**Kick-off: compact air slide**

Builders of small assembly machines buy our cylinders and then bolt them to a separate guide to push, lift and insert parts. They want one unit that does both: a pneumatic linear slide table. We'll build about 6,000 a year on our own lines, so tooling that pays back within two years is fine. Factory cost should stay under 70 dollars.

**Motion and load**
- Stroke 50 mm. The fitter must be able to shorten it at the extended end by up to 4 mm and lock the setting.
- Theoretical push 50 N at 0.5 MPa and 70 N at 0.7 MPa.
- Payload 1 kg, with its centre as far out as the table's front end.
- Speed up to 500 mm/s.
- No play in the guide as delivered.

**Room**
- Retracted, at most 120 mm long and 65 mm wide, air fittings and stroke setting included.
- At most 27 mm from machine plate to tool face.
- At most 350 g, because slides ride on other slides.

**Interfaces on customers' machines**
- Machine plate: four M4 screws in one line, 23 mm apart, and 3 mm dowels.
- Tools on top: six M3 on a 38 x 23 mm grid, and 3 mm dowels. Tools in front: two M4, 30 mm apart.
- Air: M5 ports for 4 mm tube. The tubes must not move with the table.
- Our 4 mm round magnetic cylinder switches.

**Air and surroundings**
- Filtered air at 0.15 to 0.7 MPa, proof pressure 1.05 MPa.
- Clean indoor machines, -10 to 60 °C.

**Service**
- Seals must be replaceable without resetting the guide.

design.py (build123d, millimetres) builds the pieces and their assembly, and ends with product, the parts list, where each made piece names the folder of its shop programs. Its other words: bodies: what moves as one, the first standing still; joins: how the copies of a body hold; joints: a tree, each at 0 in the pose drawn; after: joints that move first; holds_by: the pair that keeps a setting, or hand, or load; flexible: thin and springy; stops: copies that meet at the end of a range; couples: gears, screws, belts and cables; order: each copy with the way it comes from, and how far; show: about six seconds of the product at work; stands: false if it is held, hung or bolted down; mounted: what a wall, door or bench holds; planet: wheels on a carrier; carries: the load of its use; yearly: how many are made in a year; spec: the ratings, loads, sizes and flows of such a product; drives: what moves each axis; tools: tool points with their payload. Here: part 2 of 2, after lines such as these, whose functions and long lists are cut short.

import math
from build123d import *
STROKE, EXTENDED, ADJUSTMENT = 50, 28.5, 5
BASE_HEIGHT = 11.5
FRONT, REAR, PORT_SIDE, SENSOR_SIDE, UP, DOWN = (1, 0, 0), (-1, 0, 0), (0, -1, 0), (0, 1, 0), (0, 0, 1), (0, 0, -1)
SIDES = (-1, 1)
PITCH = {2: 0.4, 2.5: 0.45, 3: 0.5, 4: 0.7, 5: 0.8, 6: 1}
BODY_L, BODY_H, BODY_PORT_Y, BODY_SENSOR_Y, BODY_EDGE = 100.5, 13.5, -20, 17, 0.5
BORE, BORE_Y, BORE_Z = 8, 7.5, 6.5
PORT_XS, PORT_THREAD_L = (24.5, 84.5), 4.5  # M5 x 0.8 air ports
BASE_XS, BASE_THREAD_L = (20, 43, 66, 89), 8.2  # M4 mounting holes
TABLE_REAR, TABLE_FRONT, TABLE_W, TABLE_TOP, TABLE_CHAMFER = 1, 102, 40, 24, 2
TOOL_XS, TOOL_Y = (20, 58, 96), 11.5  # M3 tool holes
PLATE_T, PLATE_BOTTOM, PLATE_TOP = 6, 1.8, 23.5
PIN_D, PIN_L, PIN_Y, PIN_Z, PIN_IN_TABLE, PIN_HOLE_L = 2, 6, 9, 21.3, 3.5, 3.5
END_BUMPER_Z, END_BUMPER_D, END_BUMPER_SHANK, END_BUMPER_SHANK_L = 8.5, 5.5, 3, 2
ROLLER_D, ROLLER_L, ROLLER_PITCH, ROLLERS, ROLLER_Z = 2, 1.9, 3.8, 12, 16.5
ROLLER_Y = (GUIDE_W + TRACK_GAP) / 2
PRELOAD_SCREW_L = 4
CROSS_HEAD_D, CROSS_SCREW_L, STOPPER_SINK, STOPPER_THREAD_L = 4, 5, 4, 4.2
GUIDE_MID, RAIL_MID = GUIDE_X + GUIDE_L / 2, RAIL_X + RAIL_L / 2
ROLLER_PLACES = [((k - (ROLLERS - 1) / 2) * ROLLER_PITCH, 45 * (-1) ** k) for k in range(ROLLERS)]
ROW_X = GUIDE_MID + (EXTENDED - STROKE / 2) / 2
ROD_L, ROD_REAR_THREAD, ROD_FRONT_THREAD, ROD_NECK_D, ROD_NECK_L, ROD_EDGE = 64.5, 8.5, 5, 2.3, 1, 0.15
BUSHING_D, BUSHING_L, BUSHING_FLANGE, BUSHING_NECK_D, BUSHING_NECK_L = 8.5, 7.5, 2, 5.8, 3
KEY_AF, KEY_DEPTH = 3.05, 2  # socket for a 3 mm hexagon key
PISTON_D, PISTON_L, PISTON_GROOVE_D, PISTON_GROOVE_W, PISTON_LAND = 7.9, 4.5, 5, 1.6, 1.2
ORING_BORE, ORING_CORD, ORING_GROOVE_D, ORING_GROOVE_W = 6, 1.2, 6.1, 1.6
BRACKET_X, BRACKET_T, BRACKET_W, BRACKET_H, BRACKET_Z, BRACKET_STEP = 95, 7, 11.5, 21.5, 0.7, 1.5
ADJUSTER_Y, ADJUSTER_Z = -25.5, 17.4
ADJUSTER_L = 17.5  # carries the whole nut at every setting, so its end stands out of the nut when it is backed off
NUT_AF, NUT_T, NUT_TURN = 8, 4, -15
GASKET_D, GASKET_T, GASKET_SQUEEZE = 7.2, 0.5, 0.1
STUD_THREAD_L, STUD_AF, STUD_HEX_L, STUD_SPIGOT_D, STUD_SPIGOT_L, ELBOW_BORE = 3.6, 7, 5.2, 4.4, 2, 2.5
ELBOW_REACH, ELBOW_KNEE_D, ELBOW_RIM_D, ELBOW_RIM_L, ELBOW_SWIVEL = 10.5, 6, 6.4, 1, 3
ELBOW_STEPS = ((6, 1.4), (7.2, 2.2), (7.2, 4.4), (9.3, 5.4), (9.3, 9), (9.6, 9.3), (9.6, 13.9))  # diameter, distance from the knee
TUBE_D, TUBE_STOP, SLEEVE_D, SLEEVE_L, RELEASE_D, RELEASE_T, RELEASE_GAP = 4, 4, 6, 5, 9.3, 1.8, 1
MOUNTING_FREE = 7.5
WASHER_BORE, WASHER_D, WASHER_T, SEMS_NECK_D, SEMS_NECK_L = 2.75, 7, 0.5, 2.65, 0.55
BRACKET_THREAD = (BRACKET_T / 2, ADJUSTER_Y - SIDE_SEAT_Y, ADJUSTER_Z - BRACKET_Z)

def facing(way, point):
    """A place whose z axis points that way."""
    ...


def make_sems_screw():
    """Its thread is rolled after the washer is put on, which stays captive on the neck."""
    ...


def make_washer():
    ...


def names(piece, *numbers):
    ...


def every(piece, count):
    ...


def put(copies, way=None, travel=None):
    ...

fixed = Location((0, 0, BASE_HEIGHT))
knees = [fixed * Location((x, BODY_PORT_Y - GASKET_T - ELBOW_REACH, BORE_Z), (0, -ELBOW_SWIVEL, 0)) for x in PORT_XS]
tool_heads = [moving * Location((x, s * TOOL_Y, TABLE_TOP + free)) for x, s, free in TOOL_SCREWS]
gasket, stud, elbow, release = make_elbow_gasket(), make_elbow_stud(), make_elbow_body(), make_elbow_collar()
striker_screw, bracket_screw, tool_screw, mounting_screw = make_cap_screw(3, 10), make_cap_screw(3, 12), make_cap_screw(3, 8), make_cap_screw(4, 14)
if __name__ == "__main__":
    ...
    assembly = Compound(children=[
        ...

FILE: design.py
        *[knee * Location((0, 0, -ELBOW_STEPS[-1][1] - RELEASE_GAP)) * release for knee in knees],  # Elbow collar
        tool_heads[0] * make_sems_screw(),  # Sems screw-1
        tool_heads[0] * Location((0, 0, -SEMS_NECK_L)) * make_washer(),  # Washer-1
        *[head * tool_screw for head in tool_heads[1:]],  # Tool screw
        *[fixed * facing(DOWN, (x, 0, -MOUNTING_FREE)) * mounting_screw for x in BASE_XS],  # Mounting screw
    ])


def cartridge_steps(n, second_ring):
    """The rod seal is seated in its cover on the bench, and goes heel first over the rod's piston end, so it never meets the flats."""
    return [{"group": f"cover {n}", "steps": [put([f"Rod cover-{n}"]), put([f"Rod seal-{n}"], FRONT, 5), put([f"O-ring-{n}"], REAR, 8)]},
            {"group": f"cartridge {n}", "steps": [
                put([f"Rod-{n}"]), put([f"@cover {n}"], REAR, 45), put([f"Rod bumper-{n}"], REAR, 12), put([f"Piston collar-{n}"], REAR, 12),
                put([second_ring], REAR, 10), put([f"Piston-{n}"], REAR, 8), put([f"Piston seal-{n}"], REAR, 5)]},
            put([f"@cartridge {n}"], FRONT, 50)]


def cap_steps(n):
    return [{"group": f"cap {n}", "steps": [put([f"Head cap-{n}"]), put([f"O-ring-{n + 2}"], FRONT, 8)]}, put([f"@cap {n}"], REAR, 12)]


def row_rollers(n):
    return names("Roller", *range((n - 1) * ROLLERS + 1, n * ROLLERS + 1))


ELBOW = "push-in swivel elbow fitting, M5 to 4 mm tube, 1 MPa"
SEMS = "socket cap screw M3x8 with captive washer, ISO 10644"
ROWS = (("near row", -1), ("far row", 1))
ROLLER_LIST = [(i * ROLLERS + k + 1, row, s, x, lean) for i, (row, s) in enumerate(ROWS) for k, (x, lean) in enumerate(ROLLER_PLACES)]
ANODISED = "anodised aluminium"
ADJUSTER_AT = [BRACKET_X, ADJUSTER_Y, BASE_HEIGHT + ADJUSTER_Z]
ADJUSTER_TURN = 360 * ADJUSTMENT / PITCH[6]

product = {
    "name": "Air slide table, twin 8 mm bore, 50 mm stroke, with extension adjuster",
    "yearly": 6000,
    "pieces": {
        "Body": {"folder": "body", "material": "aluminium 6063-T6", "finish": ANODISED},
        "Table": {"folder": "table", "material": "aluminium 6063-T6", "finish": ANODISED},
        "End plate": {"folder": "end_plate", "material": "aluminium 6061-T6", "finish": ANODISED},
        "Guide": {"folder": "guide", "material": "tool steel O1", "finish": "steel"},
        "Rail": {"folder": "rail", "material": "tool steel O1", "finish": "steel"},
        "Roller cage": {"folder": "roller_cage", "material": "PA6", "finish": "#e8e2cc plastic"},
        "Guide stopper": {"folder": "guide_stopper", "material": "stainless steel 304", "finish": "stainless steel"},
        "Rail stopper": {"folder": "rail_stopper", "material": "stainless steel 304", "finish": "stainless steel"},
        "Rod": {"folder": "rod", "material": "stainless steel 303", "finish": "polished stainless steel", "threads": [
            {"male": True, "d": 3, "pitch": PITCH[3], "from": [0, 0, -ROD_NECK_L], "to": [0, 0, -ROD_REAR_THREAD]},
            {"male": True, "d": 3, "pitch": PITCH[3], "from": [0, 0, ROD_L + ROD_NECK_L], "to": [0, 0, ROD_L + ROD_FRONT_THREAD]}]},
        "Floating bushing": {"folder": "floating_bushing", "material": "stainless steel 303", "finish": "stainless steel", "threads": [
            {"male": False, "d": 3, "pitch": PITCH[3], "from": [0, 0, 0], "to": [0, 0, BUSHING_L - KEY_DEPTH]}]},
        "Piston": {"folder": "piston", "material": "aluminium 6061-T6", "finish": "aluminium", "threads": [
            {"male": False, "d": 3, "pitch": PITCH[3], "from": [0, 0, 0], "to": [0, 0, PISTON_L]}]},
        "Piston collar": {"folder": "piston_collar", "material": "aluminium 6061-T6", "finish": "aluminium"},
        "Rod bumper": {"folder": "rod_bumper", "material": "TPU", "finish": "#c9b458 plastic"},
        "Rod cover": {"folder": "rod_cover", "material": "aluminium 6061-T6", "finish": ANODISED},
        "Seal support": {"folder": "seal_support", "material": "brass C360", "finish": "nickel"},
        "Head cap": {"folder": "head_cap", "material": "acetal (POM)", "finish": "#d9cfae plastic"},
        "End bumper": {"folder": "end_bumper", "material": "TPU", "finish": "#c9b458 plastic"},
        "Striker": {"folder": "striker", "material": "aluminium 6061-T6", "finish": ANODISED},
        "Bracket": {"folder": "bracket", "material": "aluminium 6061-T6", "finish": ANODISED, "threads": [
            {"male": False, "d": 6, "pitch": PITCH[6], "from": BRACKET_THREAD, "to": [-BRACKET_T / 2, *BRACKET_THREAD[1:]]}]},
        "Adjuster bolt": {"folder": "adjuster_bolt", "material": "stainless steel 303", "finish": "stainless steel", "threads": [
            {"male": True, "d": 6, "pitch": PITCH[6], "from": [0, 0, 0], "to": [0, 0, ADJUSTER_L]}]},
        "Adjuster tip": {"folder": "adjuster_tip", "material": "TPU", "finish": "#c9b458 plastic"},
        "Lock nut": {"bought": "small hexagon lock nut M6, 8 across flats", "material": "steel", "finish": "nickel", "grams": 0.85, "threads": [
            {"male": False, "d": 6, "pitch": PITCH[6], "from": [0, 0, 0], "to": [0, 0, NUT_T]}]},
        "Roller": {"bought": "cylindrical bearing roller 2 x 1.9, hardened and ground, 62 HRC", "material": "bearing steel 100Cr6", "finish": "polished steel", "grams": 0.047},
        "Magnet": {"bought": "NdFeB ring magnet 7 x 3.1 x 2, axial", "material": "NdFeB", "finish": "nickel", "grams": 0.46},
        "Piston seal": {"bought": "pneumatic piston seal for 8 mm bore, NBR", "material": "rubber NBR", "finish": "black rubber", "grams": 0.05},
        "Rod seal": {"bought": "pneumatic U-cup rod seal for 4 mm rod, NBR", "material": "rubber NBR", "finish": "black rubber", "grams": 0.06},
        "O-ring": {"bought": f"ORING {ORING_BORE}x{ORING_CORD}", "material": "rubber NBR"},
        "Retaining ring": {"bought": "internal retaining ring (circlip) DIN 472 9 x 0.8", "material": "spring steel", "finish": "blackened steel", "grams": 0.15, "flexible": True},
        "Dowel pin": {"bought": f"ISO2338 {PIN_D}x{PIN_L}"},
        "Guide screw": {"bought": "ISO4762 M3x14"},
        "Rail screw": {"bought": "ISO7380 M2.5x8"},
        "Preload screw": {"bought": f"ISO4026 M2.5x{PRELOAD_SCREW_L}"},
        "End plate screw": {"bought": "ISO4762 M3x10", "finish": "nickel"},
        "Striker screw": {"bought": "ISO4762 M3x10", "finish": "nickel"},
        "Bracket screw": {"bought": "ISO4762 M3x12", "finish": "nickel"},
        "Tool screw": {"bought": "ISO4762 M3x8", "finish": "stainless steel"},
        "Mounting screw": {"bought": "ISO4762 M4x14", "finish": "stainless steel"},
        "Sems screw": {"bought": SEMS, "material": "stainless steel", "finish": "stainless steel", "grams": 0.9, "threads": [
            {"male": True, "d": 3, "pitch": PITCH[3], "from": [0, 0, -SEMS_NECK_L], "to": [0, 0, -8]}]},
        "Washer": {"bought": SEMS, "material": "stainless steel", "finish": "stainless steel", "grams": 0.13},
        "Stopper screw": {"bought": "cross-recessed countersunk screw JIS B 1111 M2x5", "material": "stainless steel", "finish": "stainless steel", "grams": 0.14, "threads": [
            {"male": True, "d": 2, "pitch": PITCH[2], "from": [0, 0, -1], "to": [0, 0, -CROSS_SCREW_L]}]},
        "Elbow gasket": {"bought": "M5 port gasket 7.2 x 5 x 0.6, NBR", "material": "rubber NBR", "finish": "black rubber", "grams": 0.02},
        "Elbow stud": {"bought": ELBOW, "material": "brass", "finish": "nickel", "grams": 2.3, "threads": [
            {"male": True, "d": 5, "pitch": PITCH[5], "from": [0, 0, 0], "to": [0, 0, -STUD_THREAD_L]}]},
        "Elbow body": {"bought": ELBOW, "material": "PBT", "finish": "#eeece4 plastic", "grams": 1.4},
        "Elbow collar": {"bought": ELBOW, "material": "acetal (POM)", "finish": "#ff6410 plastic", "grams": 0.25},
    },
    "bodies": {
        "base": ["Body-1"],
        "table": ["Table-1", "End plate-1", "End bumper-1", "Striker-1", "Magnet-1", "Sems screw-1", "Washer-1", *every("Rail", 2), *every("Rail screw", 8),
                  *every("Preload screw", 4), *every("Rail stopper", 4), *names("Stopper screw", 5, 6, 7, 8), *every("Dowel pin", 2),
                  *every("End plate screw", 2), *every("Striker screw", 2), *every("Tool screw", 3), *every("Rod", 2), *every("Floating bushing", 2),
                  *every("Piston", 2), *every("Piston seal", 2), *every("Piston collar", 3), *every("Rod bumper", 2)],
        "near row": ["Roller cage-1"],
        "far row": ["Roller cage-2"],
        **{f"roller {n}": [f"Roller-{n}"] for n, *_ in ROLLER_LIST},
        "adjuster": ["Adjuster bolt-1", "Adjuster tip-1"],
        "lock nut": ["Lock nut-1"],
    },
    "joins": [["End bumper-1", "End plate-1", "snap"], ["Adjuster tip-1", "Adjuster bolt-1", "press"],
              *[[f"Rod bumper-{n}", f"Rod-{n}", "press"] for n in (1, 2)],
              # The m6 dowels are 0.025 tight once the table is anodised, and captive between blind holes; they are drawn size to size
              *[[f"Dowel pin-{n}", "Table-1", "press"] for n in (1, 2)],
              *[[clip_name, "Body-1", "snap"] for clip_name in every("Retaining ring", 4)],
              # Anaerobic adhesive locks these threads, and seals the way through each piston's thread.
              *[[f"{piece}-{n}", f"Rod-{n}", "glue"] for piece in ("Piston", "Floating bushing") for n in (1, 2)],
              *[[screw_name, "Table-1", "glue"] for screw_name in every("Preload screw", 4)],
              # The screws that take the end blows are thread-locked too: the end plate's at 1.2 N m, the striker's and the bracket's at 0.9.
              *[[screw_name, "Table-1", "glue"] for screw_name in every("End plate screw", 2) + every("Striker screw", 2)],
              *[[screw_name, "Body-1", "glue"] for screw_name in every("Bracket screw", 2)],
              *[[screw_name, bar, "glue"] for screw_name, bar in zip(every("Stopper screw", 8), ["Guide-1"] * 4 + names("Rail", 1, 1, 2, 2))]],
    "joints": [
        {"name": "stroke", "type": "slide", "on": "base", "moves": "table", "at": [GUIDE_MID, 0, BASE_HEIGHT + ROLLER_Z], "axis": FRONT,
         "range": [-EXTENDED, STROKE - EXTENDED]},
        *[{"name": row, "type": "slide", "on": "base", "moves": row, "at": [GUIDE_MID, s * ROLLER_Y, BASE_HEIGHT + ROLLER_Z], "axis": FRONT,
           "range": [-EXTENDED / 2, (STROKE - EXTENDED) / 2]} for row, s in ROWS],
        *[{"name": f"roller {n}", "type": "hinge", "on": row, "moves": f"roller {n}", "at": [ROW_X + x, s * ROLLER_Y, BASE_HEIGHT + ROLLER_Z],
           "axis": Vector(UP).rotate(Axis.X, lean)} for n, row, s, x, lean in ROLLER_LIST],
        # The nut is run back along the bolt, the bolt is screwed in, and the nut locks on the bracket's front face again.
        {"name": "adjust", "type": "screw", "on": "base", "moves": "adjuster", "at": ADJUSTER_AT, "axis": REAR, "pitch": PITCH[6],
         "range": [0, ADJUSTER_TURN], "after": {"unlock": ADJUSTER_TURN}, "holds_by": ["Lock nut-1", "Bracket-1"]},
        {"name": "unlock", "type": "screw", "on": "adjuster", "moves": "lock nut", "at": ADJUSTER_AT, "axis": FRONT, "pitch": PITCH[6],
         "range": [0, ADJUSTER_TURN]},
    ],
    "stops": [{"joint": "stroke", "at": -EXTENDED, "between": ["End bumper-1", "Body-1"]},
              {"joint": "stroke", "at": STROKE - EXTENDED, "between": ["Striker-1", "Adjuster tip-1"]}],
    # The rollers roll between guide and rail, so each row travels half as far as the table.
    "couples": [
        *[{"follows": row, "drive": "stroke", "ratio": 0.5, "between": [row_rollers(n)[0], "Guide-1"], "friction": True, "planet": True}
          for n, (row, _) in enumerate(ROWS, 1)],
        *[{"follows": f"roller {n}", "drive": "stroke", "ratio": -s * math.degrees(1 / ROLLER_D), "between": [f"Roller-{n}", f"Rail-{SIDES.index(s) + 1}"],
           "friction": True, "planet": True} for n, _, s, *_ in ROLLER_LIST],
    ],
    # Air at 0.15 to 0.7 MPa comes from the host's 5/2 valve: the rear port extends (100.5 mm2), the front port retracts (76 mm2).
    # Rated is the push at 0.5 MPa, peak at 0.7 MPa. The slide has no electrics, and its switch grooves are empty.
    # Top speed and full load don't go together: the buffers take 0.027 J, so the host's meter-out throttles are set to
    # 500 mm/s with up to 0.07 kg, 290 mm/s with 0.5 kg and 215 mm/s with 1 kg.
    "drives": [{"joint": "stroke", "by": ["Body-1", "Piston-1"], "rated": 50, "peak": 70, "speed": 500, "brake": False}],
    "tools": [{"on": "Table-1", "at": [EXTENDED + (TOOL_XS[1] + TOOL_XS[2]) / 2, 0, BASE_HEIGHT + TABLE_TOP], "payload_kg": 1}],
    "order": [
        put(["Body-1"]),
        *cartridge_steps(1, "Piston collar-3"), *cartridge_steps(2, "Magnet-1"),
        put(every("Seal support", 2), FRONT, 45), put(names("Retaining ring", 1, 2), FRONT, 40),
        *cap_steps(1), *cap_steps(2), put(names("Retaining ring", 3, 4), REAR, 5),
        put(every("Floating bushing", 2), FRONT, 8),
        # The guide is preloaded off the body, while the rail screws can still be reached. Each loaded cage is handled as one strip.
        *[{"group": f"row {n}", "steps": [put([f"Roller cage-{n}"]), put(row_rollers(n), PORT_SIDE, 5)]} for n in (1, 2)],
        {"group": "end plate", "steps": [put(["End plate-1"]), put(["End bumper-1"], REAR, 6)]},
        {"group": "table unit", "steps": [
            put(["Table-1"]), put(every("Dowel pin", 2), FRONT, 6), put(["Rail-1"], DOWN, 8), put(names("Rail screw", 1, 2, 3, 4), DOWN, 12),
            # The near row is laid into its rail and the guide set against it; the far row is fed in from the end while its rail is still loose.
            *[{"put": [copy], "path": [[0, 2, 0], [0, 0, -10]]} for copy in ("@row 1", "Guide-1")],
            put(["Rail-2"], DOWN, 8), put(["@row 2"], REAR, 70),
            # The far rail's screws are finger-tight while the preload is set, and are listed where they are tightened
            put(every("Preload screw", 4), SENSOR_SIDE, 8), put(names("Rail screw", 5, 6, 7, 8), DOWN, 12),
            put(["Guide stopper-2", *names("Rail stopper", 1, 4)], DOWN, 8), put(names("Stopper screw", 3, 4, 5, 8), FRONT, 35),
            put(["Guide stopper-1", *names("Rail stopper", 2, 3)], REAR, 8), put(names("Stopper screw", 1, 2, 6, 7), REAR, 12),
            put(["@end plate"], FRONT, 8), put(every("End plate screw", 2), FRONT, 12)]},
        # One move seats the guide and drops the forks over the bushings; four screws free the unit again for a change of seals.
        put(["@table unit"], UP, 20), put(every("Guide screw", 4), DOWN, 20),
        # Striker and bracket are held against the flanks that take the blow, the rear and the front one, while their screws are tightened.
        put(["Striker-1"], PORT_SIDE, 5), put(every("Striker screw", 2), PORT_SIDE, 15),
        put(["Bracket-1"], PORT_SIDE, 5), put(every("Bracket screw", 2), PORT_SIDE, 18),
        {"group": "adjuster", "steps": [put(["Adjuster bolt-1"]), put(["Adjuster tip-1"], REAR, 5)]}, put(["@adjuster"], FRONT, 15),
        put(["Lock nut-1"], FRONT, 10),
        put(every("Elbow gasket", 2), PORT_SIDE, 5),
        *[put([f"Elbow stud-{n}", f"Elbow body-{n}", f"Elbow collar-{n}"], PORT_SIDE, 10) for n in (1, 2)],
        put(["Sems screw-1", "Washer-1"], UP, 8), put(every("Tool screw", 3), UP, 8), put(every("Mounting screw", 4), DOWN, 10),
    ],
    "show": [{"move": {"stroke": at - EXTENDED}, "seconds": seconds}
             for at, seconds in ((0, 0.8), (STROKE, 1.1), (STROKE, 0.4), (0, 1.1), (0, 0.4), (STROKE, 1.1), (STROKE, 0.4), (EXTENDED, 0.7))],
    "carries": [{"on": ["Table-1"], "newtons": 10}],
    "stands": False,
    "mounted": ["Body-1"],
    "spec": {
        "grams": 315,
        "size": [TABLE_FRONT + PLATE_T + EXTENDED, None, None],
        "mates": [["Body-1", "M5"], ["Body-1", "M4"], ["Table-1", "M3"], ["End plate-1", "M4"]],
        "loads": [{"in": "Body-1", "bar": 10.5}, {"joint": "stroke", "newtons": 70},
                  # 0.027 J into the buffers at full pressure
                  {"on": "Striker-1", "newtons": 270, "way": REAR}, {"on": "Bracket-1", "newtons": 270, "way": FRONT, "at": ADJUSTER_AT},
                  {"on": "End plate-1", "newtons": 270, "way": FRONT, "at": [EXTENDED + TABLE_FRONT, 0, BASE_HEIGHT + END_BUMPER_Z]}],
        # The 50 N at 0.5 MPa are theoretical: with friction they take 0.54 MPa, and the full 0.7 MPa gives 70 N at the pistons.
        "work": [{"drive": "stroke", "by": "fluid", "out": "stroke", "travel": STROKE, "newtons": 50, "rated": 70}],
        "flows": [{"of": "air", "bar": 7, "bore": 1.5, "in": [x, BODY_PORT_Y - GASKET_T - ELBOW_REACH, BASE_HEIGHT + BORE_Z - ELBOW_STEPS[-1][1]],
                   "out": [x, BORE_Y - 3, BASE_HEIGHT + BORE_Z]} for x in PORT_XS],
    },
}
